**Depalletizer for empty glass bottles**

**Who and why**
- The buyer is an integrator who refits lines at mid-sized breweries and juice bottlers. Their staff unload new glass by hand, which is slow, heavy and leaves chips.
- We need a depalletizer with pallet infeed, a bottle table and removal of the layer pads. Each site's own fitters will maintain it.

**Must handle**
- Pallets 1,000 × 1,000 mm, 145 mm high; after resetting, also 1,000 × 1,200 mm
- Loads to 1.8 m high with the pallet, and to 1,500 kg
- Layers to 250 kg, bottles to 350 mm tall, plastic pads to 3 kg
- A new bottle shape without change parts

**Performance**
- Three layers a minute, pallet changes excluded
- Two full pallets waiting
- Empty pallets and pads collected without handling
- Straps within an operator's reach without a ladder

**Site**
- Floor 13 × 6.5 m, clear height 4.3 m, machine mass to 9 t
- Bottles leave onto an existing conveyor, top at 1,080 mm
- 400 V three-phase, 13 kW; air at 6 bar
- Damp hall, 5 to 40 °C, glass chips, two shifts
- The integrator supplies the fence and the control cabinet, which stands outside this floor area

**Safety**
- No single failure may drop a raised load or mechanism
- Stop circuits to ISO 13849-1, Category 3

**Business**
- 20 machines a year
- Build cost to €140,000, selling price about €220,000
- Built by a steel fabrication and machine-building shop. Its mill and press brake take 3 m, and its largest drill is 50 mm. Machining of longer frames is bought in, so keep it rare.

The designer's answer:

**Lift the bottles or slide them**

A 250 kg layer can be gripped by its necks or slid off the stack. Neck grippers depend on bottle size and pattern, and the brief forbids change parts. I slide: four plates close round the layer's outline and push it. With friction of 0.4, a full layer needs 250 × 9.81 × 0.4 = 981 N.

Next, what moves vertically? Raising the pallet to a fixed sweep puts that sweep at 2.1 m or higher (1.8 m of load on a 660 mm conveyor, less a 350 mm layer), and the bottles then need a lowering conveyor to reach 1,080 mm. Floor length is short. So the stack stays down, and a carriage between two columns goes to each layer and then to the table's height.

The carriage can't hold a fixed plate that fills the space between stack and table, because a leaning stack would catch it on every vertical move. I make the plate 1,240 × 1,320 mm and let it slide. At rest it stands 220 mm from the stack and 80 mm from the table; in use it closes either gap to 4 mm. The layer steps down 2 mm at each crossing, over edges bevelled at 8°. The plate is 6.35 mm stainless steel, for wet glass. A ball screw of 40 mm lead moves it on two profile rails.

**Keeping the hoist inside 13 kW**

I estimate carriage and head at 1,710 kg, so 1,960 kg with a layer. Lifting that at 0.79 m/s takes 19.2 kN × 0.79 = 15.2 kW, more than the whole supply. Counterweights cost about 1.4 t, which the 9 t limit allows. Each is twenty 38 mm steel slabs running inside a column. 

The net load is then about 5.7 kN. A 5.5 kW servo through 60:1 gives 17.5 N m × 60 × 0.94 / 0.152 m = 6.5 kN. Ramps of 1 m/s² raise the need to about 9 kN, against a peak of 18 kN.

A 30-tooth sprocket drops one strand outside the column, to the carriage, and the other into the column's middle, to the weight. The chain is duplex 20B, about 170 kN to break, almost nine times the whole laden weight. Each sprocket sits between two bearings 222 mm apart. Its 16.3 kN gives 16.3 × 130 × 92 / 222 = 880 N m, or 41 MPa in the full section of the 60.3 mm shaft. The keyway about doubles that, against some 200 MPa that C45 endures in rotating bending.

For a single failure:
- One chain breaks: its weight is lost and 12.5 kN remains. The motor's brake holds 43 × 60 / 0.152 = 17 kN. The carriage then hangs by one end: 19.2 kN × 1.27 m over 554 mm puts 44 kN on its guide pads, for which pads, frame and columns haven't been worked out.
- Gearbox or motor brake fails: a second brake on the shaft holds 1,600 N m against 5.7 kN × 0.152 m = 870 N m.

Spring-driven 30 mm bolts also lock the standing carriage to slotted bars when air fails. One bolt carrying all 19.2 kN sees 27 MPa in shear.

**Columns and carriage without precision frames**

Each column is a 7.9 mm folded shell closed by a 15.9 mm back plate. It is 2,956 mm long, so it fits the press brake, and it guards the counterweight. Profile rails would need a machined column. I use a C45 bar with four 90 mm track rollers a side, set by eccentric studs, which take up welding error and run over chips better. With the head right out over the table, its 370 kg hangs 1.95 m from the chains and tilts the carriage with about 7 kN m, before any imbalance of the carriage itself. Over 835 mm of roller spacing and two sides, that is about 4 kN a roller, against a rating of over 60 kN.

The carriage's side beams are 4.5 m long, too long to fold, so they are channel stock. Their 317 mm depth houses the head's rollers, a flat-bar track and the sweep belts. The hoist chains pull 270 mm outside them, which puts 9.6 kN × 0.27 m = 2.6 kN m into each side. A gusset leads it into the rear cross beam; without that the head's tracks would lose their gauge.

The only faces milled after welding are the seats for the profile rails, on carriage and pad gantry. Those frames go out. The base beams are also over 3 m, so their access holes stay at the 50 mm drill size.

**The sweep head**

Two 50 mm toothed belts pull the head. The 1.5 kW servo gives 4.8 × 16 × 0.92 / 0.0637 = 1.1 kN continuously and three times that at peak. Friction plus a 1 m/s² ramp of head and layer needs 1.6 kN.

The pushing plate hangs far below its guides. If bottles bear on its lower edge, the lever is 442 mm. A guided cylinder with two 25 mm rods would see about 141 MPa and bend 2.6 times as far as two 31.75 mm shafts, which see 981 × 442 / 2 / 3,142 = 69 MPa. So I use the shafts, with a plain 63 mm cylinder between them: 1,680 N of pull against the 981 N. A ramp of 1 m/s² adds a quarter to that load and to the stresses. Acetal liners meet the glass. Under the cylinders there is 409 mm above the transfer plate, enough for a 350 mm bottle and its pad.

While the layer slides off, three clamps hold the pad beneath it and a fourth steadies the stack from the front.

**Pads, pallets and people**

Lifting the pad off at the stack would hold up the carriage. Instead it rides on the layer, and a small gantry takes it off over the table with eight suction cups while the carriage fetches the next layer. The pads drop into a bin beside the table.

The pallet conveyor has three separately driven sections, so two full pallets can wait. At friction of 0.25, a 1,500 kg load needs 3.7 kN; 7.5 × 56 × 0.9 = 378 N m on a 77 mm sprocket radius gives 4.9 kN. In the station, rollers rise from 10 mm below the chains to 10 mm above and send the empty pallet out sideways, since the table blocks the way ahead.

The top of a 1.8 m load stands 2,460 mm above the floor. Platforms at 535 mm on both sides bring it to 1,925 mm above the operator's feet.

**What twenty a year and the cost limit decide**

Nearly everything we make is sawn, laser-cut, folded, turned and welded, with no castings or tools of our own. Only hoist and sweep get servos; the plate, pad gantry, conveyors and table use ordinary geared motors, with a brake and encoder on those of the plate and the pad gantry. Six remote I/O stations keep the three cable chains down to bus, power, air, motor, encoder and earth leads. Motor and encoder cables plug in at the terminal box by keyed connectors.

**Building and servicing it**

Base beams are levelled and tied first, then the station goes in. The far column goes up, the finished carriage is set against its rail, and the near column closes the portal. Each counterweight goes in with its column. The top beam comes down with its drive complete, and the chains are hung. Conveyors, table, pad gantry, platforms and console follow. The hoist's guide pads unscrew from inside the carriage, so they can be changed with the portal standing.

**Check against the brief**

- Floor: met, 11.4 × 5.6 m with motors and console. Height: met, 3.83 m.
- Mass: about 8.1 t by estimate; to be weighed.
- Supply: to be tested. Motor ratings total 11.95 kW, and rollers, brake and controls bring the sum to about 12.7 kW. They don't all run at full load together, but motor losses and the hoist's starting peak come on top. Above 13 kW, the pallet conveyors must wait while the hoist lifts. Air: met, with cylinders sized at 6 bar.
- Load height: met; 211 mm stays free above a 1.8 m load at the upper overtravel switch.
- Load of 1,500 kg and layer of 250 kg: met in the drives worked above; to be proved with glass.
- Bottle height: met, with 409 mm of room. Change of shape: met for layers at least 990 mm across, as the plates close on the outline and not on single bottles. Missed for smaller ones, such as 12 rows of 80 mm bottles, 960 mm across: the plates close no further than 990 mm, so the layer stays loose between them. The liners of all four must be packed inward, so that the plates behind them stay clear of the pad, and the side plates need less width. The front clamp stops as early and needs packing too; all this is to be worked out from the smallest layer and tested. The model still has the side plates at full width and the front clamp without packing. To be tested too are bottles under about 200 mm, where the liners also reach the edge of the pad on top.
- Pallets 1,000 × 1,200 mm: provided for by second hole rows, sliding collars and 1,180 mm pusher liners, with the side liners' packing taken out; to be tested, above all with layers narrower than their pad.
- Pads to 3 kg: to be tested, mainly for cup sealing.
- Three layers a minute: about 17 s a layer from the top of a 1.8 m load, with 1 m/s² ramps and almost no overlap; to be tested.
- Two waiting pallets: met, on two sections. Collection of empties: met, the exit takes two. Reach to straps: met, as they can be cut on the load's sides, below 1,925 mm. Collection of pads: missed for the lowest one, which leaves on the empty pallet; met for the others. Whether it may travel back on that pallet is a question for the buyer.
- Outfeed at 1,080 mm: met for the height, missed for the way across. The mat turns down 103 mm before its end, a gap that would tip a 70 mm bottle. A plate level with the mat must bridge it; its fixing and its room over the turning mat have to be worked out, also for a conveyor that runs across, since the table's motor stands 280 mm past the table's end on the far side. The crossing is then to be tested with the narrowest bottles.
- Damp and chips: stainless plate and table sides, sealed bearings; the bare steel rails and ball screw need oil, and life in two shifts is to be tested. Standard motors allow 40 °C; the electronics' ratings are to be checked.
- Single failure: met for the carriage if the gearbox or a brake fails, by the figures above; to be proved on each machine. If a chain breaks, the brake holds, but the guide pads' 44 kN stays open until each chain is split in two, as below, so that the carriage no longer hangs by one end. Missed for the counterweights: if a chain breaks, its weight of nearly 700 kg can fall up to 2 m, though inside the closed column. Each duplex chain must become two single 20B chains with their own anchors and slack switches, so that one still bears 95 kN against 9.6 kN; the wider sprockets and their bearings have to be worked out. Missed for the pads: if the air fails, the suction cups let go and a pad of up to 3 kg can fall inside the fence. Spring-closed fingers on the suction frame must hold it from below until it is over the bin; to be tested with the limpest pad. Check valves hold the pad lift itself, and also the roller deck, which would otherwise sink by its 20 mm stroke. Category 3: the stop buttons have two channels. Missed elsewhere: the single dump valve must become a monitored double one, and the overtravel and slack-chain switches need a second channel. All is to be validated with the integrator's cabinet and fence.
- Cost: not costed; the parts list must be priced against the €140,000 before release. Folded columns, flat-bar tracks, stock channel and only two servos serve it.

Some weak spots stay open. A catch bolt finds its slot in only 30 mm of every 100, so the carriage may creep before it locks; the brakes do the holding. For work beneath it, the controller must park it at a slot. Near the top of travel the head must keep clear of the top beam, which the controller enforces; that limit must go into the safety controller. The table drive isn't sized to run under three full layers held back by the line, so the table must stop when the line backs up; a signal from the line, or an eye at the table's end, isn't in the model yet.

**Weights and pads that can still fall**

The model that follows still has duplex chains, bare suction cups, liners without packing, no plate after the mat, and only one channel for dump valve, overtravel and slack chain. All five hold up its release.

design.py (build123d, millimetres) builds the pieces and their assembly, and ends with product, the parts list, where each made piece names the folder of its shop programs. Its other words: bodies: what moves as one, the first standing still; joins: how the copies of a body hold; joints: a tree, each at 0 in the pose drawn; stops: copies that meet at the end of a range; couples: gears, screws, belts and cables; cables: drawn only; order: each copy with the way it comes from, and how far; show: about six seconds of the product at work; stands: false if it is held, hung or bolted down; mounted: what a wall, door or bench holds; slings: cloth or cord fast to two bodies; carries: the load of its use; yearly: how many are made in a year; spec: the ratings, loads, sizes and flows of such a product; drives: what moves each axis; tools: tool points with their payload. Part 1 of 7:

FILE: design.py
"""Two-column sweep-off depalletizer for glass bottles, with pallet infeed, bottle table and pad remover.

X runs with the bottles and Y across the line; the origin is on the floor under the middle of the portal.
"""
import math
from contextlib import contextmanager
from functools import cache

from build123d import *


# ======================================================================== sizes

T2, T3, T5, T6, T8, T10, T13, T16, T19, T25, T38 = 1.9, 3.04, 4.76, 6.35, 7.94, 9.53, 12.7, 15.88, 19.05, 25.4, 38.1
SQ38, SQ51, SQ76, SQ102 = (38.1, 38.1, 3), (50.8, 50.8, 3), (76.2, 76.2, 4), (101.6, 101.6, 5)  # width, height, wall
HEAVY51 = (50.8, 50.8, 6.35)
S38, S51, S76, S102 = SQ38[0], SQ51[0], SQ76[0], SQ102[0]
ROD_D, SHAFT_D, HOIST_SHAFT_D = 15.875, 38.1, 60.325
KEY, HOIST_KEY = (9.525, 9.525, 50, 5.4), (15.875, 15.875, 90, 9)  # ANSI B17.1: width, height, length, depth in the shaft
SLIP, LEAD_IN = 0.04, (0.5, 3)  # play of a hub on its shaft; depth and length of the taper at a shaft's end
RECESS, PAD_WEAR = 0.2, 3  # how deep countersunk heads lie in metal, and in wearing pads
LEG_Z, CAP_T = 125, T16  # where legs end above their levelling feet, and their tapped caps

# Base
BASE_TUBE, BASE_TOP, BASE_X, BASE_LENGTH = (203.2, 228.6, 9.525), 350, -330, 3164
BASE_PORTS, PORT_D, SHAFT_PORT_D = (-1815, -1630, -470, 0, 890), 110, 170
BASE_PORT_D = 50  # the beam is too long for the mill, so its ports have the largest drill's size
BASE_FEET, TIES = (-1845, -780, 330, 1150), (-260, 1080)
ANCHOR_LUG, ANCHOR_TURNS = 135, (60, 60, 60, 0)  # each foot's anchor hole lies clear of the beam above it
TIE_TUBE, TIE_PLATE, TIE_BOLTS = (101.6, 127, 6.35), (210, 180), (160, 120)

# Columns
COLUMN_W, COLUMN_Y, COLUMN_OUT, COLUMN_IN, COLUMN_TOP = 510, 1270, 1420, 1120.5, 3350
COLUMN_Z = BASE_TOP + T25 + T19
COLUMN_H, COLUMN_MID = COLUMN_TOP - COLUMN_Z, (COLUMN_TOP + COLUMN_Z) / 2
BASE_Y, BASE_Z = COLUMN_OUT - BASE_TUBE[0] / 2, BASE_TOP - BASE_TUBE[1] / 2
BASE_IN = COLUMN_OUT - BASE_TUBE[0]
BUFFER_Y, BUFFER_SEAT = 800, BASE_Z + TIE_TUBE[1] / 2 + T19
COLUMN_PORTS, SIGHT_D, SIGHT_HOLES = (555, 2935), 40, [(-108, 1850), (108, 1850)]
SMALL_PORT_D, SMALL_PORT_Y, SMALL_PORTS = 26, 70, [1450 + 46 * k for k in range(4)]
FOOT_PLATE = (660, 320)
FOOT_BOLTS = [(x, y) for x in (-295, 295) for y in (-120, -50, 50, 120)]
FOOT_DOWELS = [(-295, 0), (295, 0)]
COVER, COVER_Z = (470, 1310), 2680
COVER_SCREWS = [(x, z) for x in (-218, 218) for z in (-610, 0, 610)]
RAIL, RAIL_X, RAIL_Z, RAIL_LENGTH = (50.8, 76.2), -190, 1860, 2920
RAIL_SCREWS = [315 * (k - 4.5) for k in range(10)]
CATCH_X, CATCH_Z, CATCH_D, CATCH_STROKE = -125, 1400, 30, 20  # these bolts lock the standing carriage
LADDER_Z, LADDER_PITCH, LADDER_SCREWS = 1550, 100, (-1000, -600, -200, 200, 600, 1000)
SLAB, SLABS, WEIGHT_Z, WEIGHT_RODS = (450, 245), 20, 1575, [(-150, 0), (150, 0)]  # counterweights
SHOE_T, SHOE_PLAY, WEIGHT_Y = 20, 3, (COLUMN_IN + T16 + COLUMN_OUT - T8) / 2

# Top beam and hoist drive
TOP_X0, TOP_X1, TOP_Z, TOP_EAVES, TOP_SEAM, HOOD_SPLIT = -420, 290, 3830, 3678, 3440, -510
TOP_HALF, TRAY_FLOOR = COLUMN_OUT - T8, COLUMN_TOP + T6
HOOD = [(TOP_X1, TOP_SEAM), (TOP_X1, TOP_EAVES), (TOP_X1 - 170, TOP_Z), (TOP_X0 + 170, TOP_Z), (TOP_X0, TOP_EAVES), (TOP_X0, TOP_SEAM)]
TRAY = [(TOP_X0 + T2, 3475), (TOP_X0 + T2, 3400), (-380, COLUMN_TOP), (250, COLUMN_TOP), (TOP_X1 - T2, 3400), (TOP_X1 - T2, 3475)]
HOODS = {"near": (-TOP_HALF + 1, HOOD_SPLIT - 6), "far": (HOOD_SPLIT + 6, TOP_HALF - 1)}
HOOD_SCREWS, HOOD_SCREW_Z, HOOD_VENT = {"near": (-1340, -590), "far": (-430, 450, 1340)}, 3457, 60
SHELF_DEPTH, TOP_BOLTS = 420, [(x, y) for x in (-222, 0, 222) for y in (760, 1030)]
PEDESTAL, PILLOW_H, PILLOW_BOLTS, PILLOWS = (76.2, 152.4, 12.7), 76.2, 203, (1140, 1362)
HOIST_X, HOIST_Z, HOIST_R, HOIST_TEETH = -170, TRAY_FLOOR + PEDESTAL[1] + PILLOW_H, 152, 30
HOIST_SHAFT_LENGTH, REDUCER_Y, TORQUE_ARM = 2816, -500, 370
BRAKE_Y, BRAKE_BOLTS, BRAKE_FLANGE, BRAKE_GRUB, BRAKE_PLUG = 985, (240, 240), 22, 183, (-115, 60)  # second brake
HOIST_SEATS = (-COLUMN_Y, -REDUCER_Y - 50, -REDUCER_Y + 50, COLUMN_Y, 80 - BRAKE_Y)
MOTOR_LEAD, BUFFER_H, BUFFER_THREAD, HOIST_BUFFER_H = (-275, 640), 40, 20, 100
TOP_BUFFER_Y, TOP_BUFFER_H, TOP_ROOM = 1068, 150, 20  # between lift plate and column; the room left over the side beams when they touch
STRAND_GAP = 36.5  # ISO 606 20B-2

# Carriage
SIDE, SIDE_Y, SIDE_TOP, SIDE_X0, SIDE_X1 = (101.6, 317.5, 7.938), 1000, 2180, -2242, 2280
SIDE_Z, SIDE_LOW, WEB_Y = SIDE_TOP - SIDE[1] / 2, SIDE_TOP - SIDE[1], SIDE_Y - SIDE[2]
LIFT_Y, KNEE, KNEE_LOW, CATCH_SCREWS = SIDE_Y + T19, [(380, 1380), (810, SIDE_LOW)], 1235, (46.5, 46.5)
GUSSET_W, GUSSET_TIP, GUSSET_LOW = 200, 85, 1400
WING_X, ANCHOR_Z, ANCHOR_TOP, ANCHOR_BAR = -370, 1790, 1875, (76.2, 63.5)
LIFT_BOLTS = [(x, z) for x in (-260, 0, 260) for z in (1640, 1810)] + [(0, 1330), (130, 1330), (WING_X, 1470)]  # the last holds the wing's foot
LIFT_DOWELS = [(-200, 1725), (200, 1725)]
ROLLER_D, ROLLER_PLAY, ROLLER_Z = 90, 0.15, (1305, 2140)  # the play is set on each roller's eccentric
BOSS_D, BOSS_HOLE, SPIGOT, ROLLER_BOSS = 60, 50, (49.6, 3), (30, 35.04)  # spigot: diameter, length; boss: length, bore
HOIST_ROLLERS = [(RAIL_X + s * (RAIL[0] / 2 + ROLLER_D / 2 + ROLLER_PLAY), z) for s in (-1, 1) for z in ROLLER_Z]
ROLLER_NUT, ROLLER_THREAD = (41.275, 45), (30, 1.5)  # across flats, length; diameter, pitch
PAD_T, PAD_SCREWS, PAD_Z = 20, [(0, -30), (0, 30)], (1430, 1984)
FLAG_BAR, FLAG_LENGTH, FLAG, HEAD_FLAG = (44.45, 63.5), 80, (190, 2140), 220  # flags pass their switches at 9
SWITCH_HEAD, SWITCH_TRIP = 30, 10  # from a switch's screws to the middle of its sensing face; how far before that a flag trips it
HOME_SWITCH, VANE_X, VANE_REACH, VANE_Z = (-1270, 1780), 318, 265, (1730, 1990)  # the hoist's home switch, on the near column's side, and its vane
CLIP_BAR, CLIP_TABS = (-1285, 2460), [(-1375, 2515), (-1165, 2850), (-1350, 1160)]  # tapped, for the clips of the leads on that column
# Hoist and sweep have two switches before each buffer. Past the first, the safety controller allows 250 mm/s toward the end; the second stops the axis.
# With 50 ms of delay the hoist brakes in 90 from full speed and in 18 from 250 mm/s, the sweep in 135 and 16
SLOW_ZONE, OVERTRAVEL = 180, 20
BUFFER_BLOCK, TOP_BUFFER_Z = 90, SIDE_TOP + TOP_ROOM - TOP_BUFFER_H
CHAIN_X, WEIGHT_X = HOIST_X - HOIST_R, HOIST_X + HOIST_R
LOW_Z, LOW_X1 = 1560, -1295  # underside and end of the clamp frame
CROSS_X, CROSS_H, CROSS_TOP = 320, 254, LOW_Z - T10
CROSS_Z = CROSS_TOP - CROSS_H / 2
BUFFER_RIB_W, BUFFER_RIB_SNIPE = 85, 15  # its corners clear the bearing beam's bends
BEAM_PORT, AIR_SWITCH_Y = (675, 25), -870
SIDE_PORTS, SIDE_GROMMET = [(480, 1910), (770, 1890)], (1720, 1905)
CLIP_SCREWS = [(x, z) for x in (-2000, -1910, -1820) for z in (1885, 1965)] + [(-1470, 1885), (-1365, 1885)]  # for the clips of the leads inside
FRONT_BOLTS = [(y, z) for y in (-945, 945) for z in (-105, 0, 105)]
TRACK, TRACK_X, TRACK_LENGTH = (76.2, 12.7), 130, 4260
TRACK_TOP = SIDE_TOP - SIDE[2] - ROLLER_D - 1.5
SWEEP_X, IDLER_X, SWEEP_Z = -2128, 2160, 1984
PULLEY_R, BELT_T, BELT_W, BELT_LEAD = 63, 4.5, 50, 400  # AT10, 40 teeth
IDLER_W, IDLER_COLLAR, AXLE_BORE = 60, 6, 12.5
BELT_Y = WEB_Y - T16 - IDLER_COLLAR - IDLER_W / 2
TAKE_UP, TAKE_UP_BOLTS, JACK_LUG = (240, 90), (180, 50), -138
STOP_ANGLE, STOP_Z, STOP_BOLTS = (76.2, 76.2, 15.875), 2127, [(u, v) for u in (30, 62) for v in (-20, 20)]
FINDER_REACH, FINDER_Y, FINDER_TOP, FINDER_LOW = 200, -980, 1935, 1255
ARCH_X, ARCH_Z, ARCH_BOLTS = 1905, 2350, [(x, z) for x in (-60, 60) for z in (1910, 2030)]
STATION_X = -1340
OPEN, GRIP_STROKE, JAW_W = 620, 125, 980  # plates and clamps: face from the middle, stroke, width
RUBBER_T, LINER_T = 6, 10
SIDE_CLAMP_IN = 5  # the side clamps meet the pad with 10 of stroke in hand, and end 11 short of the necks under it
DEEP_BAR, PAD_BAR = (-87, 29), (-35, 34)  # lower and upper edge of a clamp bar, from its cylinder's axis
DEEP_NOTCH = 30  # the deep bar straddles the pallet stops at the last layer, and the conveyor's sides when the hoist buffers are squeezed

# Transfer plate: it slides up to the stack, and then with the head and the layer up to the table
GUIDE_H, GUIDE_PITCH, BLOCK_LENGTH, BLOCK_SCREWS = 36, 120, 84, (35, 35)  # size 25 profile rail
GUIDE_W, RAIL_SPARE = 23, 20  # a rail runs on past its blocks, for the buffers' squeeze
BEARER_BAR, SEAT_BAR, SEAT_H = (63.5, 15.875), (50.8, 11.112), 8  # rail seats of bridge and traverse
BRIDGE_Y, BRIDGE_RANGE, BRIDGE_RAIL, TRANSFER = 330, (-218, 78), 840, (1240, 1320)
BRIDGE_BLOCKS = [e * ((BRIDGE_RAIL - BLOCK_LENGTH) / 2 - RAIL_SPARE) - end for e, end in zip((-1, 1), BRIDGE_RANGE)]
BRIDGE_LUG, BRIDGE_BUFFER_Z = T13 / 2 - sum(BRIDGE_RANGE) / 2, CROSS_Z + 85
BRIDGE_SCREW, BRIDGE_LEAD, NUT_SCREWS = (50, 43), 40, (84, 40)  # ISO 3408 50 x 40, and its root
BRIDGE_FLAG, BRIDGE_SLOW = 60, 25  # past either end switch the bridge may only creep; from full speed it brakes in 17
BRIDGE_SWITCHES = [(270, -600), (-270, -440), (270, -440)]  # home, stack end, table end
LIP_ANGLE, TRANSFER_LIP, DEAD_LIP, STEP_DOWN = 8, 3, 2, 2  # the edges that the bottles meet are bevelled so deep
RUNNER = (76.2, 22.225)
TRANSFER_Z = CROSS_TOP + T13 + GUIDE_H + RUNNER[1] + T6

# Sweep head
HEAD_PLAY = 1  # between each slide pad and its track, before the carriage hangs on its chains
TROLLEY_Y = WEB_Y - TRACK[0] - HEAD_PLAY - T19 - T5
HEAD_ROLLERS = [(x, TRACK_TOP + ROLLER_PLAY + ROLLER_D / 2) for x in (-480, 480)]
HEAD_PADS, SWEEP_RANGE = [(x, TRACK_TOP) for x in (-270, 270)], (-1390, 1630)
STOP_X = [end + x + math.copysign(ROLLER_D / 2 + BUFFER_H, x) for end, (x, _) in zip(SWEEP_RANGE, HEAD_ROLLERS)]
HEAD_TUBE, HEAD_TUBE_X, DECK_Z, JAW_Z, JAW_H = (101.6, 50.8, 4), 400, 2115, 1635, 215  # room for containers 400 tall
HEAD_TOP, MAST_H = DECK_Z + T10 + HEAD_TUBE[1], 200
LINER_SCREWS, RIB_X, NECK_RIB_X, PUSHER_W = [(x, z) for x in (-450, 0, 450) for z in (-70, 70)], 390, 150, 1180
JAW_SHAFT, JAW_SHAFT_Y, JAW_THREAD = (31.75, 345), 118, 36  # each plate runs on two guide shafts
TWIN_X, TWIN_H, TWIN_LENGTH, TWIN_FOOT, TWIN_SCREWS = -100, 38.1, 190.5, 11, (139.7, 88.9)  # their bearing blocks
COLLAR_SCREW = (23, -8)
JAW_FOOT, JAW_SCREWS, JAW_PORTS = 11, (155, 102), (-16, 0, 16)  # the cylinder between them: two air ports and the plug of its reed switches
CLAMP_SCREWS = (110, 70)

# Guided cylinders, gearmotors, bearings
SLIDE_H, SLIDE_W, SLIDE_NOSE, SLIDE_TAIL, SLIDE_SEAT, YOKE_SCREWS = 54, 240, 20, 60, 41, (90, 30)
PUSHER_H, GUIDE_RODS = 78, 90  # 63 bore
MOTOR_BOLTS, MOTOR_FLANGE, MOTOR_KEY, MOTOR_GRUB = (130, 130), 12, 80, 152
SQUARE_BOLTS, OVAL_BOLTS, OVAL_END, BEARING_FLANGE, BEARING_GRUB = (101.5, 101.5), [(-71.75, 0), (71.75, 0)], 86, 14, 46  # FY and FYTB 1.1/2
SHAFT_HOLE, HUB_KEY, HUB_GRUB, LONG_GRUB, PILLOW_GRUB, REDUCER_GRUB = 50, 20, 28, 40, 36, 108
TAB_SCREWS, DEVICE_SCREWS, DEVICE_FOOT = [(-28, 0), (28, 0)], [(-95, 0), (95, 0)], 5
MODULES = {"valve island": (7, 22, 110, 70), "terminal row": (16, 9, 60, 48), "signal row": (32, 4.2, 60, 48), "remote io": (8, 19, 115, 75)}  # count, width, height, depth
LINK, SMALL_LINK = (45, 110, 62), (45, 54, 56)  # cable chains: depth, width, pitch
HOIST_LOOP, PAD_LOOP = (135, 720, 860, LINK), (100, 1250, 400, LINK)  # radius, fixed and moving leg, link
SWEEP_LOOP, SWEEP_LOOP_Y, TOW_X = (63, 830, 950, SMALL_LINK), 915, -438  # on the far side beam
TROUGH, TROUGH_ENDS = (38.1, 69.85, 6.35), (-1560, 45)  # it guides the lower run; its ends count from the fixed tongue
LOOP_Z, TONGUE = 2960, 40

# Pallet conveyors: the ends of each section, and its legs
SECTIONS = {"infeed": (-6080, -3620), "middle": (-3600, -1900), "station": (-1880, -700)}
SECTION_LEGS = {"infeed": (-5990, -3800), "middle": (-3455, -2135), "station": (-1815, -765)}
CONVEYOR, CONVEYOR_Y, CONVEYOR_TOP, CHAIN_TOP = (50.8, 203.2, 6.35), 520, 640, 660
CHAIN_PITCH = 25.4  # also the way of each tail shaft's take-up, after which two links come out
CHAIN_IN, CHAIN_TIP, CHAIN_OUT, CHAIN_LEAD = 67, 84, 88, 19 * CHAIN_PITCH  # 16B-1 on 19 teeth
CHAIN_Z, CONVEYOR_LOW = CHAIN_TOP - CHAIN_OUT, CONVEYOR_TOP - CONVEYOR[1]
LINKS = {"infeed": 194, "middle": 134, "station": 94, "drive": 82}
CENTRES = {chain: (CHAIN_PITCH * links - CHAIN_LEAD) / 2 - 0.5 for chain, links in LINKS.items()}  # the return runs hang a little slack
STRANDS, DRIVE_Y, DRIVE_Z = (440, 0, -440), -376, 340
SPACER_INSETS = (150, CENTRES["middle"] / 2)  # from each shaft; the last spacer lies within the loop of the drive chain
SKID, SKID_INSET, SKID_BOLT_Y = 40, CENTRES["station"] / 2, 488  # bars under the return runs
CHEEK_Y, STOP_PAD = 200, (60, 35)  # the head shaft's third bearing, and the pallet stops
CHAIN_RAIL, WEAR_T, SPACER_BOLTS = (38.1, 50.8, 3), 6, [(-42, 0), (42, 0)]
UPRIGHT_BOLTS = [(v, u) for u, v in SPACER_BOLTS]  # on the pallet conveyors, they leave room for the take-up
SPACER_Z = CHAIN_Z + CHAIN_IN - WEAR_T - CHAIN_RAIL[1] - S51 / 2
STUB_REACH, TRAVERSE_REACH = 40, 144  # from a gearbox's flange to its sprocket or pulley
HANGER_Y, HANGER_LOW = DRIVE_Y - STUB_REACH, -112
DRIVE_BACK = math.sqrt(CENTRES["drive"] ** 2 - (CHAIN_Z - DRIVE_Z) ** 2)
HANGER_ENDS, GUARD_SCREWS = (-115, DRIVE_BACK - 100), [(x, HANGER_LOW + 15) for x in (-90, 235, 560)]
GUARD = [(100, 92), (100, HANGER_LOW - 6), (-T2, HANGER_LOW - 6), (-T2, HANGER_LOW + 27)]  # with the hanger, it boxes in the drive chain
STUB, TRAVERSE_STUB = (-STUB_REACH - 50, 165), (-TRAVERSE_REACH - 32, 165)
STUB_SEATS, TRAVERSE_SEATS = (-STUB_REACH - HUB_KEY, MOTOR_KEY), (HUB_KEY - TRAVERSE_REACH, MOTOR_KEY)
SHAFT_END = 56  # beyond the face that its bearing sits on
CONVEYOR_SHAFT_LENGTH = 2 * (CONVEYOR_Y + SHAFT_END)
TAIL_SEATS = [HUB_KEY - y for y in STRANDS]
HEAD_SEATS = TAIL_SEATS + [HUB_KEY - DRIVE_Y]
PALLET_GUIDE_Y, GUIDE_SLOT, GUIDE_INSET, FLARE = 505, 40, 230, (150, 50)  # 5 clear of the pallet; the flares take in one that is 50 off
GUIDE_ENDS = {"infeed": (-5780, -4280), "middle": (-3480, -2320)}
STAND_Y, ARM_TOP, ARM_LENGTH, ARM_OFFSET = 690, CONVEYOR_TOP - 15, 280, 22
SHORT_POST, SENSOR_POST, TALL_POST = 190, 330, 520
WAITING_EYE = (-2370, 860)
STATION_EYE, STATION_REFLECTOR, EXIT_EYE = (-760, -1290, 840), (-668, 1500, 840), (2270, 800)

# Station and empty pallet exit
EXIT, EXIT_X, EXIT_TOP, EXIT_Y0, EXIT_Y1 = (50.8, 152.4, 6.35), (-1980, -680), 710, 600, 3200
SILL_X = (EXIT_X[0] - S51 / 2, EXIT_X[1] + S51 / 2)
EXIT_RIM, EXIT_GUIDE_Y, STOP_RIM_Y = EXIT_TOP - S51, 1060, -260  # between the tubes on the channels, the carriage comes down to the last layer
EXIT_LOW = EXIT_RIM - EXIT[1]
CARRIER_D, CARRIER_Z, ROLLER_GAP, DECK_STROKE = 60, 620, 10, 20
EXIT_ROLLERS, DECK_ROLLERS, COMB_X = [660 + 350 * k for k in range(8)], (-310, -130, 130, 310), (-1710, -870)
APRON_Y, SILL, SILL_Z, SILL_END, LIFT_TABLE_Z = -714, (50.8, 101.6, 4), 246, 1150, 390
PANEL_POSTS, PANEL_Y, PANEL_TOP, PANEL_RAILS = (-2200, -570), 1600, 2075, (1030, 2035)
PANEL_SCREWS, PANEL_STAY_Y = (-690, -230, 230, 690), 1750
SWITCH_BOX, TALL_BOX, APRON_BOX = (710, 360, 190), (1000, 180, 155), (876, 315, 123)  # length, width, depth
FOAM_W, FOAM_T, LID_GAP, LID_LIP = 10, 8, 5.4, 4  # the rim presses the middle of the seal by 26 to 39%, with the play of the lid's screws
LID_SKIRT, LID_LUG = 26, 15  # from the rim to the edge of a lid's long flanges, and to their screws
GROMMET_D, GROMMET_UP, BOX_BUTTONS = 50, 70, (-100, 0, 90, 180)
APRON_PORTS = [(270, across) for across in (-25, 35, 95)]
TALL_BOX_X, TALL_BOX_LOW, TERMINAL_ROWS = -445, 740, (-220, 0, 220)
GLANDS = [(across, depth) for depth in (30, 70, 110) for across in (-40, 0, 40)] + [(-70, 50), (70, 50)]
# By gland and end of the box: the cables that go unbroken to a socket of their own, and the rollers' feeds
MOTOR_GLANDS, ENCODER_GLANDS = [(k, -1) for k in (1, 2, 6, 7, 8)] + [(k, 1) for k in (1, 2, 3, 9)], [(0, 1), (5, 1)]
ROLLER_GLANDS = [(k, -1) for k in (4, 10, 9)]
SOCKETS, SOCKET_DEPTH, SOCKET_HOLE = {lead: 60 * (k - 5) for k, lead in enumerate(MOTOR_GLANDS + ENCODER_GLANDS)}, 95, 25.5

# Bottle table
TABLE, TABLE_Y, TABLE_TOP, TABLE_X, TABLE_LENGTH = (50.8, 177.8, 6.35), 700, 1080, 2810, 4160
MAT_PITCH_R, MAT_T, MAT_W, MAT_SPAN = 97.3, 12, 1280, 3960  # its hinges lie on the pitch circle of 24 teeth
MAT_R = MAT_PITCH_R - MAT_T / 2
TABLE_Z = TABLE_TOP - MAT_T - MAT_R
TABLE_SPACER_Z = TABLE_Z + MAT_R - WEAR_T - CHAIN_RAIL[1] - S51 / 2
TABLE_SPACERS, TABLE_RAILS = (-1700, -850, 0, 850, 1700), [150 * k for k in range(-4, 5)]  # a sprocket at each end of each rail
RETURN_ROLLERS, RETURN_Z = (1200, 1900, 2610, 3420, 3910, 4560), TABLE_Z - MAT_R - MAT_T - CARRIER_D / 2  # the mat's slack hangs between them and tensions it
STAND_TOP, TABLE_LEGS, TABLE_BRACKETS = 706, (790, 2890, 4830), (-1360, 200, 1440)
FRAME_Y, BRACKET_BOLTS = TABLE_Y + T10 + S76 / 2, [(-40, -25), (40, -25)]
GUIDE_POSTS, EYE_POSTS, POST_SCREWS, POST_FOOT = (2610, 3420, 3910, 4140, 4660), (2390, 3160), [(0, -45), (0, 10)], 45
BOTTLE_GUIDE, BOTTLE_GUIDE_Y, BOTTLE_GUIDE_Z, TABLE_EYE_Z = (2150, 4850), 540, 1160, 1280
DEAD_PLATE, DEAD_TONGUE, DEAD_TOP, DEAD_SCREWS, CONDUIT_LENGTH = (700, 795), 20, TABLE_TOP + 1, [(742, 1052), (778, 1052)], 3700
TABLE_SEATS = [HUB_KEY - y for y in TABLE_RAILS[::-1]]

# Pad remover
GANTRY_X, GANTRY_Y, GANTRY_TOP, GANTRY_BEAM = (3090, 4540), (-960, 2300), 1740, (76.2, 101.6, 7.938)
SLEEVE, SLEEVE_LENGTH, GANTRY_SLEEVE_Z, STAND_SLEEVE_Z = (88.9, 88.9, 5), 130, 640, 300  # round the near gantry legs and the table's end legs
PAD_X, GANTRY_Z = sum(GANTRY_X) / 2, GANTRY_TOP - GANTRY_BEAM[1] / 2
TRAVERSE_BEAM, TRAVERSE, SKATE_LENGTH, TRAVERSE_BELT = (101.6, 50.8, 4), 1600, 300, (-300, 2000)
TRAVERSE_RANGE, TRAVERSE_BRAKING = (-100, TRAVERSE + 100), 80  # from its overtravel switches to its buffers; it brakes in 72
TRAVERSE_RAIL = TRAVERSE_RANGE[1] - TRAVERSE_RANGE[0] + SKATE_LENGTH + 2 * RAIL_SPARE
SKATE_BLOCK, STAY_BOLTS = (SKATE_LENGTH - BLOCK_LENGTH) / 2, [(-30, 0), (30, 0)]
RAIL_STOP_Y, RAIL_STOP_H, RAIL_STOP_BOLTS = TRAVERSE_RAIL / 2 - RAIL_SPARE + BUFFER_H, 58, (30, 62)  # from the rail's middle; the buffer's height
TRAVERSE_Y, SKATE_Z = TRAVERSE_BEAM[0] / 2 + T10 + SLIDE_H / 2, GANTRY_TOP + SEAT_H + GUIDE_H
TRAVERSE_BELT_X = GANTRY_X[1] + S76 / 2 + T16 - TRAVERSE_REACH
TRAVERSE_Z = SKATE_Z - T19 - BELT_T - PULLEY_R
HORN_Z, HORN_X = 1935, 4660
PAD_STROKE, PAD_OUT, SUCTION_Z, CUP_Z, CUP_Y, CUPS = 400, 200, 1470, 1320, 290, (-420, -180, 180, 420)  # for containers 60 to 400 tall
BIN_HALF, BIN_Z, BIN_TOP = (560, 640), 480, 1000  # for pads to 1,000 by 1,200

# Platforms
PLATFORM_X, PLATFORM_LENGTH, PLATFORM_Y, PLATFORM_TOP = {-1: -4945, 1: -4625}, 2560, (715, 1340), 535
BRACE_Z, STEP_TOP, STEP_LENGTH, STEP_Y, DECK_W, TOE_LENGTH = 235, 265, 700, 1620, 790, 1740
HANDRAIL_D, HANDRAIL_WALL, HANDRAILS, STANCHION_Y = 33.7, 3, (595, 1090), 1315
STANCHION_D, TOE_H, TOE_END, TOE_SCREWS = 48.3, 145, 20, [(0, -28), (0, 28)]
STANCHIONS = {-1: (-5400, -4005), 1: (-5280, -3420)}
# A stop button sits inside each railing at hand height (ISO 13850), on the near first stanchion and on the far knee rail
STOP_STATIONS = {-1: (STANCHIONS[-1][0], 900, STANCHION_D), 1: (-5000, HANDRAILS[0], HANDRAIL_D)}  # place, height above the deck, its tube
END_STANCHIONS, END_RAIL_LENGTH, HANDRAIL_LENGTH = (1325, PLATFORM_Y[0]), 670, {-1: 1720, 1: 1920}

# Console: its side, from the foot of the front face
CONSOLE_X, CONSOLE_Y, CONSOLE_W, CONSOLE_DEPTH = 890, -2370, 570, 490
CONSOLE_KNEE, CONSOLE_TOP, CONSOLE_SLOPE, CONSOLE_LOW = 800, 1275, 50, 25
CONSOLE_BROW = (CONSOLE_TOP - CONSOLE_KNEE) / math.tan(math.radians(CONSOLE_SLOPE))
CONSOLE_REAR, EDGE_D, EDGE_WALL, EDGE_BEND = CONSOLE_DEPTH + 60, 50.8, 3, 100  # a bent tube rounds each front edge
EDGE_IN, EDGE_HALF = T2 + EDGE_D / 2, (CONSOLE_W - EDGE_D) / 2
SCREEN, GLASS, SCREEN_CUT, SCREEN_STUDS, SCREEN_UP = (340, 250), (250, 176), (296, 206), (322, 160), 410
BUTTONS, BUTTON_HOLE = (-180, -90, 0, 90, 180), 22.5
TRIM_SCREWS, CONSOLE_AXLE = [(67, 85), (67, 770), (470, 1208), (430, 85)], (CONSOLE_DEPTH + 45, 65)
CONSOLE_NECK, BUTTON_BACK, TRIM_T, DOOR_Z, CONSOLE_LEAD = 1130, 485, 12, 620, 85
CONSOLE_FEET = [(-195, 70), (195, 70)]
DOOR_SCREWS = [(x, z) for x in (-235, 235) for z in (-440, 440)]

# Load
PALLET, PALLET_H, PALLET_X = 1000, 145, -4730
BOTTLE_D, BOTTLE_H, BOTTLE_PITCH, BOTTLE_ROWS, SHEET_T, LAYERS = 70, 218, 71, 14, 4, 5

# The hoist runs from the buffers on the middle tie, 57 below the last layer's pick, until its own meet the top beam.
# Between its overtravel switches it empties a pallet 120 high, and lets a load 2,000 high pass beneath the carriage
HOIST_RANGE = (BUFFER_SEAT + HOIST_BUFFER_H - CROSS_TOP + CROSS_H, COLUMN_TOP - T19 - TOP_ROOM - SIDE_TOP)

S235, STAINLESS, C45, ACETAL = "mild steel S235", "stainless steel 304", "steel C45", "acetal (POM)"
GREY, YELLOW, DARK, BLUE = "#969b9b paint", "#f3c54b paint", "#6a6e6e paint", "#4d5f6c paint"
GALVANIZED, BLACK_PAINT = "#d3d7db zinc steel", "#222325 paint"
ZINC, BRIGHT, BLACK, BLACKENED = "zinc steel", "stainless steel", "black plastic", "blackened steel"
UP, DOWN, AHEAD, BACK, FAR, NEAR = (0, 0, 1), (0, 0, -1), (1, 0, 0), (-1, 0, 0), (0, 1, 0), (0, -1, 0)
SIDES, SIDE_NAME = (1, -1), {1: "far", -1: "near"}
PITCH = {4: 0.7, 5: 0.8, 6: 1, 8: 1.25, 10: 1.5, 12: 1.75, 16: 2, 20: 2.5, 24: 3}
CLEAR = {5: 5.5, 6: 6.6, 8: 9, 10: 11, 12: 13.5, 16: 17.5, 20: 22, 24: 25}

# ======================================================================== features


def at(x, y, z, way=UP, x_dir=None):
    """A place whose own z points that way; if that is level, its own y points up."""
    return Location(Plane((x, y, z), x_dir or (AHEAD if way[2] else Vector(UP).cross(Vector(way))), way))


def corners(w, h, x=0, y=0):
    return [(x - w / 2, y - h / 2), (x + w / 2, y - h / 2), (x + w / 2, y + h / 2), (x - w / 2, y + h / 2)]


def moved(points, x, y):
    return [(u + x, v + y) for u, v in points]


def span(ends):
    return abs(ends[1] - ends[0])


def middle(ends):
    return (ends[0] + ends[1]) / 2


def block(xs, ys, zs, mode=Mode.ADD):
    with Locations((middle(xs), middle(ys), middle(zs))):
        Box(span(xs), span(ys), span(zs), mode=mode)


def barrel(d, start, length, way=UP, mode=Mode.ADD):
    with Locations(at(*start, way)):
        Cylinder(d / 2, length, align=(Align.CENTER, Align.CENTER, Align.MIN), mode=mode)


def drill(d, starts, depth, way=UP):
    with Locations(*[at(*start, way) for start in starts]):
        Cylinder(d / 2, depth, align=(Align.CENTER, Align.CENTER, Align.MIN), mode=Mode.SUBTRACT)


def prism(outline, zs, radius=0, plane=Plane.XY, mode=Mode.ADD):
    with BuildSketch(plane.offset(zs[0])) as section:
        Polygon(*outline, align=None)
        if radius:
            fillet(section.vertices(), radius)
    extrude(section.sketch, zs[1] - zs[0], dir=plane.z_dir, mode=mode)


def spun(profile, mode=Mode.ADD):
    """Revolves (diameter, z) points about z."""
    with BuildSketch(Plane.XZ) as section:
        Polygon(*[(d / 2, z) for d, z in profile], align=None)
    revolve(section.sketch, Axis.Z, mode=mode)


@cache
def window(w, h):
    with BuildSketch() as opening:
        RectangleRounded(w, h, min(w / 4, h / 4, 30))
    return opening.wire()


def plate(t, outline, holes=None, radius=3, windows=(), sunk=None, recess=RECESS):
    """A flat blank about its middle plane. holes: {diameter: points}; windows: (w, h, x, y); sunk: {screw size: points}."""
    with BuildPart() as part:
        with BuildSketch() as blank:
            Polygon(*outline, align=None)
            if radius:
                fillet(blank.vertices(), radius)
        face = blank.face().make_holes([window(w, h).moved(Pos(x, y)) for w, h, x, y in windows]) if windows else blank.face()
        extrude(face.moved(Pos(0, 0, -t / 2)), t, dir=UP)
        for d, points in (holes or {}).items():
            drill(d, [(x, y, -t / 2) for x, y in points], t)
        for m, points in (sunk or {}).items():
            with Locations(*[(x, y, t / 2) for x, y in points]):
                CounterSinkHole(CLEAR[m] / 2, 1.12 * m + recess, counter_sink_angle=90)
    return part.part


def tube_stock(section, zs):
    w, h, wall = section
    with BuildSketch(Plane.XY.offset(zs[0])) as ring:
        RectangleRounded(w, h, 1.5 * wall)
        RectangleRounded(w - 2 * wall, h - 2 * wall, 0.5 * wall, mode=Mode.SUBTRACT)
    extrude(ring.sketch, span(zs))


def tube(section, length, vent=0):
    """A sawn length of box tube along z; vent: the holes in its underside that let the zinc run out."""
    with BuildPart() as part:
        tube_stock(section, (-length / 2, length / 2))
        if vent:
            drill(vent, [(0, -section[1] / 2, s * (length / 2 - 30)) for s in SIDES], section[2], FAR)
    return part.part


def channel_stock(section, zs, hand=1):
    """A channel along z with its back on x = 0 and its flanges toward hand."""
    w, h, t = hand * section[0], section[1] / 2, section[2]
    prism([(0, -h), (w, -h), (w, t - h), (hand * t, t - h), (hand * t, h - t), (w, h - t), (w, h), (0, h)], zs)


def bar(section, length):
    with BuildPart() as part:
        Box(*section, length)
    return part.part


def rod(d, length, wall=0):
    with BuildPart() as part:
        Cylinder(d / 2, length)
        if wall:
            Hole(d / 2 - wall)
    return part.part


def fold(t, radius, path, zs, plane=Plane.XY):
    """Sheet folded along the plane's z. The path is one face; the metal lies to its left."""
    points = [Vector(p) for p in path]
    lefts = [Vector(UP).cross((b - a).normalized()) for a, b in zip(points, points[1:])]
    pairs = list(zip(lefts[:1] + lefts, lefts + lefts[-1:]))
    others = [p + (a + b) * (t / (1 + a.dot(b))) for p, (a, b) in zip(points, pairs)]
    with BuildSketch() as section:
        Polygon(*[(p.X, p.Y) for p in points + others[::-1]], align=None)
        for p, q, (a, b) in list(zip(points, others, pairs))[1:-1]:
            outer, inner = (p, q) if a.cross(b).Z > 0 else (q, p)
            fillet(section.vertices().sort_by_distance(inner)[0], radius)
            fillet(section.vertices().sort_by_distance(outer)[0], radius + t)
    extrude(plane.offset(zs[0]) * section.sketch, span(zs), dir=plane.z_dir)


def keyseat(d, z, key):
    """The outline of a key on the floor of its seat, which opens toward +x."""
    with BuildSketch(Plane((d / 2 - key[3], 0, z), UP, AHEAD)) as seat:
        SlotOverall(key[2], key[0])
    return seat.sketch


def shaft(d, zs, seats, key=KEY, lead_in=LEAD_IN):
    tip, taper = d - 2 * lead_in[0], lead_in[1]
    with BuildPart() as part:
        spun([(0, zs[0]), (tip, zs[0]), (d, zs[0] + taper), (d, zs[1] - taper), (tip, zs[1]), (0, zs[1])])
        for z in seats:
            extrude(keyseat(d, z, key), key[1], mode=Mode.SUBTRACT)
    return part.part


def hub_bore(d, zs, grub_z, key=KEY):
    """Chamfered bore, keyway toward +x and a tapped hole toward +y."""
    spun([(0, zs[0]), (d + 2, zs[0]), (d + SLIP, zs[0] + 1), (d + SLIP, zs[1] - 1), (d + 2, zs[1]), (0, zs[1])], Mode.SUBTRACT)
    if key:
        block((0, d / 2 + key[1] - key[3] + 0.3), (-key[0] / 2 - 0.02, key[0] / 2 + 0.02), (-300, 300), Mode.SUBTRACT)
    drill(8, [(0, 0, grub_z)], 200, FAR)


def toothed(tip_r, teeth, gap_r, gap_d, zs):
    barrel(2 * tip_r, (0, 0, zs[0]), span(zs))
    with Locations((0, 0, middle(zs))):
        with PolarLocations(gap_r, teeth, start_angle=180 / teeth):
            Cylinder(gap_d / 2, span(zs), mode=Mode.SUBTRACT)


def band(centres, inner, outer, width, mode=Mode.ADD):
    """An endless band round two wheels, the first at the origin and the second along x."""
    with BuildSketch(Plane((centres / 2, 0, 0))) as loop:
        SlotCenterToCenter(centres, 2 * outer)
        SlotCenterToCenter(centres, 2 * inner, mode=Mode.SUBTRACT)
    extrude(loop.sketch, width / 2, both=True, mode=mode)


def hexagon(flats, zs, mode=Mode.ADD):
    with BuildSketch(Plane.XY.offset(zs[0])) as section:
        RegularPolygon(flats / 2, 6, major_radius=False)
    extrude(section.sketch, span(zs), mode=mode)


def thread(d, start, end, male=False, pitch=None):
    return {"male": male, "d": d, "pitch": pitch or PITCH[d], "from": start, "to": end}


def grub_thread(d, hub_d, z):
    return [thread(8, (0, hub_d / 2, z), (0, d / 2 - 1, z))]


# ======================================================================== parts list

PIECES, MAKERS = {}, {}


def listed(make, entry, name=None):
    make.piece = name or make.__name__[5:].replace("_", " ").capitalize()
    PIECES[make.piece], MAKERS[make.piece] = entry, make
    return make


def made(finish=GREY, material=S235, **more):
    return lambda make: listed(make, {"folder": make.__name__[5:], "material": material, "finish": finish, **more})


def bought(name, finish=ZINC, material="steel", **more):
    return lambda make: listed(make, {"bought": name, "finish": finish, "material": material, **more})


# ------------------------------------------------------------------------ standard fasteners

# Screws in tapped holes, set screws and studs are set with medium threadlocker; through bolts have lock nuts
HEXAGON = {5: (8, 3.5, 4.7), 6: (10, 4, 5.2), 8: (13, 5.3, 6.8), 10: (16, 6.4, 8.4), 12: (18, 7.5, 10.8), 16: (24, 10, 14.8), 20: (30, 12.5, 18), 24: (36, 15, 21.5)}  # flats, head, nut
SOCKET = {5: (8.5, 4), 6: (10, 5), 8: (13, 6), 10: (16, 8), 12: (18, 10)}  # head, key
SMALL_KEY = {5: 3, 6: 4, 8: 5, 10: 6, 12: 8}


@cache
def bolt(m, length):
    def make():
        with BuildPart() as part:
            barrel(m, (0, 0, 0), length, DOWN)
            hexagon(HEXAGON[m][0], (0, HEXAGON[m][1]))
        return part.part
    return listed(make, {"bought": f"ISO4017 M{m}x{length}"}, f"Bolt M{m}x{length}")


@cache
def cap_screw(m, length):
    def make():
        with BuildPart() as part:
            barrel(m, (0, 0, 0), length, DOWN)
            barrel(SOCKET[m][0], (0, 0, 0), m)
            hexagon(SOCKET[m][1], (0.45 * m, m), Mode.SUBTRACT)
        return part.part
    return listed(make, {"bought": f"ISO4762 M{m}x{length}"}, f"Cap screw M{m}x{length}")


@cache
def button_screw(m, length):
    def make():
        with BuildPart() as part:
            spun([(0, -length), (m, -length), (m, 0), (1.75 * m, 0), (1.75 * m, 0.17 * m), (0.8 * m, 0.55 * m), (0, 0.55 * m)])
            hexagon(SMALL_KEY[m], (0.22 * m, m), Mode.SUBTRACT)
        return part.part
    return listed(make, {"bought": f"ISO7380 M{m}x{length}"}, f"Button screw M{m}x{length}")


@cache
def sunk_screw(m, length):
    def make():
        with BuildPart() as part:
            spun([(0, -length), (m, -length), (m, -0.62 * m), (2.24 * m, 0), (0, 0)])
            hexagon(SMALL_KEY[m], (-0.44 * m, 0), Mode.SUBTRACT)
        return part.part
    return listed(make, {"bought": f"ISO10642 M{m}x{length}"}, f"Sunk screw M{m}x{length}")


@cache
def nut(m):
    def make():
        with BuildPart() as part:
            hexagon(HEXAGON[m][0], (0, HEXAGON[m][2]))
            Hole(m / 2)
        return part.part
    return listed(make, {"bought": f"ISO4032 M{m}"}, f"Nut M{m}")


@cache
def lock_nut(m):
    flats, _, height = HEXAGON[m]

    def make():
        with BuildPart() as part:
            hexagon(flats, (0, height))
            spun([(0, height), (0.94 * flats, height), (0.8 * flats, height + 0.3 * m), (0, height + 0.3 * m)])
            Hole(m / 2)
        return part.part
    return listed(make, {"bought": f"ISO7040 M{m}"}, f"Lock nut M{m}")


@bought("weld nut DIN 929 M6", YELLOW, S235, threads=[thread(6, (0, 0, 0), (0, 0, 5))])
def make_weld_nut():
    with BuildPart() as part:
        hexagon(11, (0, 5))
        Hole(3)
    return part.part


@bought("serrated flange bolt DIN 6921 M8 x 25", threads=[thread(8, (0, 0, 0), (0, 0, -25), True)])
def make_flange_bolt():
    with BuildPart() as part:
        spun([(0, -25), (8, -25), (8, 0), (18, 0), (18, 1.2), (12, 2.5), (0, 2.5)])
        hexagon(13, (1, 8))
    return part.part


@bought("ISO4026 M8x10", BLACKENED)
def make_set_screw():
    with BuildPart() as part:
        barrel(8, (0, 0, 0), 10, DOWN)
        hexagon(4, (-3.9, 0), Mode.SUBTRACT)
    return part.part


@bought("ISO2338 16x40")
def make_dowel():
    with BuildPart() as part:
        barrel(16, (0, 0, 0), 40)
        chamfer(part.edges().filter_by(GeomType.CIRCLE), 1.6)
    return part.part


def parallel_key(d, key):
    with BuildPart() as part:
        extrude(keyseat(d, 0, key), key[1])
    return part.part


@bought("parallel key ANSI B17.1, 3/8 inch square, 50 long, round ends")
def make_key():
    return parallel_key(SHAFT_D, KEY)


@bought("parallel key ANSI B17.1, 5/8 inch square, 90 long, round ends")
def make_hoist_key():
    return parallel_key(HOIST_SHAFT_D, HOIST_KEY)


# ------------------------------------------------------------------------ feet, plugs and buffers


def levelling_foot(m, disc, seat, reach, anchors=()):
    with BuildPart() as part:
        spun([(0, 0), (disc, 0), (disc, 10), (2 * m, 26), (1.4 * m, 40), (m, 40), (m, seat + reach), (0, seat + reach)])
        hexagon(HEXAGON[m][0], (seat - HEXAGON[m][2], seat))
        for y in anchors:
            drill(14, [(0, y, 0)], 26)
    return part.part


FOOT_SEAT = BASE_TOP - BASE_TUBE[1] - T25


@bought("levelling foot M24, disc 180 with an anchor lug, with lock nut", "steel", threads=[thread(24, (0, 0, FOOT_SEAT), (0, 0, FOOT_SEAT + 35), True)])
def make_portal_foot():
    with BuildPart() as part:
        add(levelling_foot(24, 180, FOOT_SEAT, 35))
        prism(corners(100, 50, ANCHOR_LUG - 25), (0, 9), 20)
        drill(CLEAR[16], [(ANCHOR_LUG, 0, 0)], 9)
    return part.part


@bought("levelling foot M16, anchor disc 150, with lock nut", "steel", threads=[thread(16, (0, 0, LEG_Z), (0, 0, LEG_Z + 30), True)])
def make_round_foot():
    return levelling_foot(16, 150, LEG_Z, 30, (-60, 60))


@bought("levelling foot M16 on an anchor plate, with lock nut", "steel", threads=[thread(16, (0, 0, LEG_Z), (0, 0, LEG_Z + 30), True)])
def make_plate_foot():
    with BuildPart() as part:
        add(levelling_foot(16, 50, LEG_Z, 30))
        prism(corners(160, 100), (0, 8), 8)
        drill(14, [(s * 60, 0, 0) for s in SIDES], 8)
    return part.part


def plug(head, hole):
    stem = 1.025 * hole
    with BuildPart() as part:
        spun([(0, 4), (head - 6, 4), (head, 0), (stem, 0), (stem, -5), (hole - 1, -7), (stem - 12, -7), (stem - 12, 1), (0, 1)])
    return part.part


@bought("ribbed blanking plug 110", BLACK, "TPE")
def make_port_plug():
    return plug(135, PORT_D)


@bought("ribbed blanking plug 110, grey", "#969b9b plastic", "TPE")
def make_grey_plug():
    return make_port_plug()


@bought("ribbed blanking plug 50 with a wide head", BLACK, "TPE")
def make_base_plug():
    return plug(135, BASE_PORT_D)


@bought("ribbed blanking plug 170", BLACK, "TPE")
def make_shaft_plug():
    return plug(210, SHAFT_PORT_D)


@bought("ribbed blanking plug 40", BLACK, "TPE")
def make_sight_plug():
    return plug(48, SIGHT_D)


@bought("ribbed blanking plug 26", BLACK, "TPE")
def make_small_plug():
    return plug(32, SMALL_PORT_D)


@bought("ribbed tube plug 33.7", "#c4c8cc plastic", "TPE")
def make_tube_plug():
    return plug(HANDRAIL_D, HANDRAIL_D - 2 * HANDRAIL_WALL)


def buffer(d, height, m, stud):
    with BuildPart() as part:
        spun([(0, -stud), (m, -stud), (m, 0), (d, 0), (d, 0.75 * height), (0.7 * d, height), (0, height)])
    return part.part


@bought("polyurethane buffer 100 x 100, 90 Shore A, stud M12", "black rubber", "TPU", threads=[thread(12, (0, 0, 0), (0, 0, -14), True)])
def make_hoist_buffer():
    return buffer(100, HOIST_BUFFER_H, 12, 14)


@bought("polyurethane buffer 80 x 150, 90 Shore A, stud M12", "black rubber", "TPU", threads=[thread(12, (0, 0, 0), (0, 0, -14), True)])
def make_top_buffer():
    return buffer(80, TOP_BUFFER_H, 12, 14)


@bought("polyurethane buffer 50 x 40, stud M10", "black rubber", "TPU", threads=[thread(10, (0, 0, 0), (0, 0, -10), True)])
def make_buffer():
    return buffer(50, BUFFER_H, 10, 10)


@bought("rubber foot 50 x 25, stud M8", "black rubber", "rubber", threads=[thread(8, (0, 0, 0), (0, 0, -18), True)])
def make_console_foot():
    return buffer(50, CONSOLE_LOW, 8, 18)


@made()
def make_leg_cap():
    return plate(CAP_T, corners(S76, S76), {16: [(0, 0)]}, 6)


@made()
def make_small_leg_cap():
    return plate(CAP_T, corners(S51, S51), {16: [(0, 0)]}, 4.5)


# ------------------------------------------------------------------------ base and columns


@made()
def make_base_beam():
    w, h, wall = BASE_TUBE
    with BuildPart() as part:
        tube_stock(BASE_TUBE, (-BASE_LENGTH / 2, BASE_LENGTH / 2))
        drill(BASE_PORT_D, [(-w / 2, 0, x - BASE_X) for x in BASE_PORTS], w, AHEAD)
        drill(CLEAR[24], [(0, -h / 2, x - BASE_X) for x in BASE_FEET], wall, FAR)
    return part.part


@made()
def make_base_cap():
    return plate(T8, corners(*BASE_TUBE[:2]), {PORT_D: [(0, 0)]}, 14)


@made()
def make_foot_pad():
    return plate(T25, corners(110, 130), {24: [(0, 0)]}, 10)


@made()
def make_column_pad():
    return plate(T25, corners(*FOOT_PLATE), {20: FOOT_BOLTS, 16: FOOT_DOWELS}, 10)


@made()
def make_tie_pad():
    return plate(T16, corners(*TIE_PLATE), {12: corners(*TIE_BOLTS)}, 10)


@made()
def make_tie_flange():
    return plate(T16, corners(*TIE_PLATE), {CLEAR[12]: corners(*TIE_BOLTS)}, 10)


@made()
def make_tie():
    return tube(TIE_TUBE, 2 * (BASE_IN - 2 * T16))


@made()
def make_buffer_pad():
    return plate(T19, corners(100, 100), {12: [(0, 0)]}, 10)


@made()
def make_column_foot():
    return plate(T19, corners(*FOOT_PLATE), {CLEAR[20]: FOOT_BOLTS, 16: FOOT_DOWELS}, 10)


@made()
def make_column_shell():
    half, outer, inner = COLUMN_W / 2, COLUMN_Y - COLUMN_OUT, COLUMN_Y - COLUMN_IN
    with BuildPart() as part:
        fold(T8, 12, [(-half, inner), (-half, outer), (half, outer), (half, inner)], (-COLUMN_H / 2, COLUMN_H / 2))
        with BuildSketch(Plane((0, outer, COVER_Z - COLUMN_MID), AHEAD, FAR)):
            RectangleRounded(COVER[0] - 90, COVER[1] - 160, 40)
        extrude(amount=T8, mode=Mode.SUBTRACT)
        drill(6, [(x, outer, z + COVER_Z - COLUMN_MID) for x, z in COVER_SCREWS], T8, FAR)
        drill(SIGHT_D, [(x, outer, z - COLUMN_MID) for x, z in SIGHT_HOLES], T8, FAR)
        drill(PORT_D, [(-half, 0, z - COLUMN_MID) for z in COLUMN_PORTS], COLUMN_W, AHEAD)
        drill(SMALL_PORT_D, [(-half, -SMALL_PORT_Y, z - COLUMN_MID) for z in SMALL_PORTS], COLUMN_W, AHEAD)
    return part.part


@made()
def make_column_back():
    return plate(T16, corners(COLUMN_W - 2 * T8, COLUMN_H), {12: [(RAIL_X, RAIL_Z + z - COLUMN_MID) for z in RAIL_SCREWS],
                                                             10: [(CATCH_X, LADDER_Z + z - COLUMN_MID) for z in LADDER_SCREWS]}, 0)


@made()
def make_column_cover():
    return plate(T2, corners(*COVER), {CLEAR[6]: COVER_SCREWS})


@made("#2a2b2d steel", C45)
def make_hoist_rail():
    """Rollers and pads run on its bare, oiled faces."""
    with BuildPart() as part:
        Box(*RAIL, RAIL_LENGTH)
        with Locations(*[at(0, RAIL[1] / 2, z, FAR) for z in RAIL_SCREWS]):
            CounterSinkHole(CLEAR[12] / 2, 1.12 * 12 + RECESS, counter_sink_angle=90)
    return part.part


@made(BLACK_PAINT, "wear steel 450 HB")
def make_catch_bar():
    slots = [(CATCH_D + 4, 60, 0, LADDER_PITCH * (k + 0.5)) for k in range(-10, 10)]
    return plate(T16, corners(70, 2060), windows=slots, sunk={10: [(0, z) for z in LADDER_SCREWS]})


@made()
def make_column_shelf():
    centre = COLUMN_IN - SHELF_DEPTH / 2
    return plate(T19, corners(COLUMN_W - 2 * T8, SHELF_DEPTH), {16: moved(TOP_BOLTS, 0, -centre)})


@made(DARK)
def make_weight_slab():
    return plate(T38, corners(*SLAB), {CLEAR[20]: WEIGHT_RODS}, 20)


@made(DARK)
def make_weight_hanger():
    return plate(T25, corners(*SLAB), {CLEAR[20]: WEIGHT_RODS, 24: [(WEIGHT_X, COLUMN_Y - WEIGHT_Y)]}, 20)

@made("white plastic", ACETAL)
def make_weight_shoe():
    return plate(SHOE_T, corners(COLUMN_W - 2 * T8 - SHOE_PLAY, COLUMN_OUT - T8 - COLUMN_IN - T16 - SHOE_PLAY), {CLEAR[20]: WEIGHT_RODS}, 20)


@bought("ROD M20x880")
def make_weight_rod():
    with BuildPart() as part:
        barrel(20, (0, 0, 0), 880, DOWN)
    return part.part


def chain_anchor(stud):
    """The comb takes the end link of a 20B-2 chain."""
    with BuildPart() as part:
        block((-17, 17), (-42, 42), (0, 65))
        for s in SIDES:
            block((-17, 17), (s * STRAND_GAP / 2 - 15, s * STRAND_GAP / 2 + 15), (28, 65), Mode.SUBTRACT)
        barrel(10, (0, -45, 48), 90, FAR)
        barrel(24, (0, 0, 0), stud, DOWN)
    return part.part


@bought("chain anchor 20B-2 with pin, M24 x 200", threads=[thread(24, (0, 0, 0), (0, 0, -200), True)])
def make_carriage_anchor():
    return chain_anchor(200)


@bought("chain anchor 20B-2 with pin, M24 x 24", threads=[thread(24, (0, 0, 0), (0, 0, -24), True)])
def make_weight_anchor():
    return chain_anchor(24)


# ------------------------------------------------------------------------ top beam and hoist drive


@made()
def make_top_tray():
    with BuildPart() as part:
        fold(T6, 10, moved(TRAY, 0, -COLUMN_TOP), (-TOP_HALF, TOP_HALF))
        drill(CLEAR[16], [(x, 0, s * y) for x, y in TOP_BOLTS for s in SIDES], T6, FAR)
        drill(GROMMET_D, [(MOTOR_LEAD[0], 0, -MOTOR_LEAD[1])], T6, FAR)
        drill(6, [(TOP_X0, HOOD_SCREW_Z - COLUMN_TOP, -y) for ys in HOOD_SCREWS.values() for y in ys], TOP_X1 - TOP_X0, AHEAD)
        with BuildSketch(Plane.XZ):
            with Locations(*[(x, s * COLUMN_Y) for x in (CHAIN_X, WEIGHT_X) for s in SIDES]):
                RectangleRounded(46, 96, 8)
        extrude(amount=-T6, mode=Mode.SUBTRACT)
    return part.part


@made()
def make_top_end():
    outline = HOOD[1:5] + [(TOP_X0, TRAY[1][1]), TRAY[2], TRAY[3], (TOP_X1, TRAY[4][1])]
    return plate(T8, moved(outline, -HOIST_X, -HOIST_Z), {SHAFT_PORT_D: [(0, 0)]}, 6)


@made()
def make_top_spine():
    return tube(SQ102, 2 * TOP_HALF)


def hood(which):
    centre = middle(HOODS[which])
    with BuildPart() as part:
        fold(T2, 4, moved(HOOD, 0, -TOP_SEAM), (-span(HOODS[which]) / 2, span(HOODS[which]) / 2))
        drill(CLEAR[6], [(TOP_X0, HOOD_SCREW_Z - TOP_SEAM, centre - y) for y in HOOD_SCREWS[which]], TOP_X1 - TOP_X0, AHEAD)
    return part.part
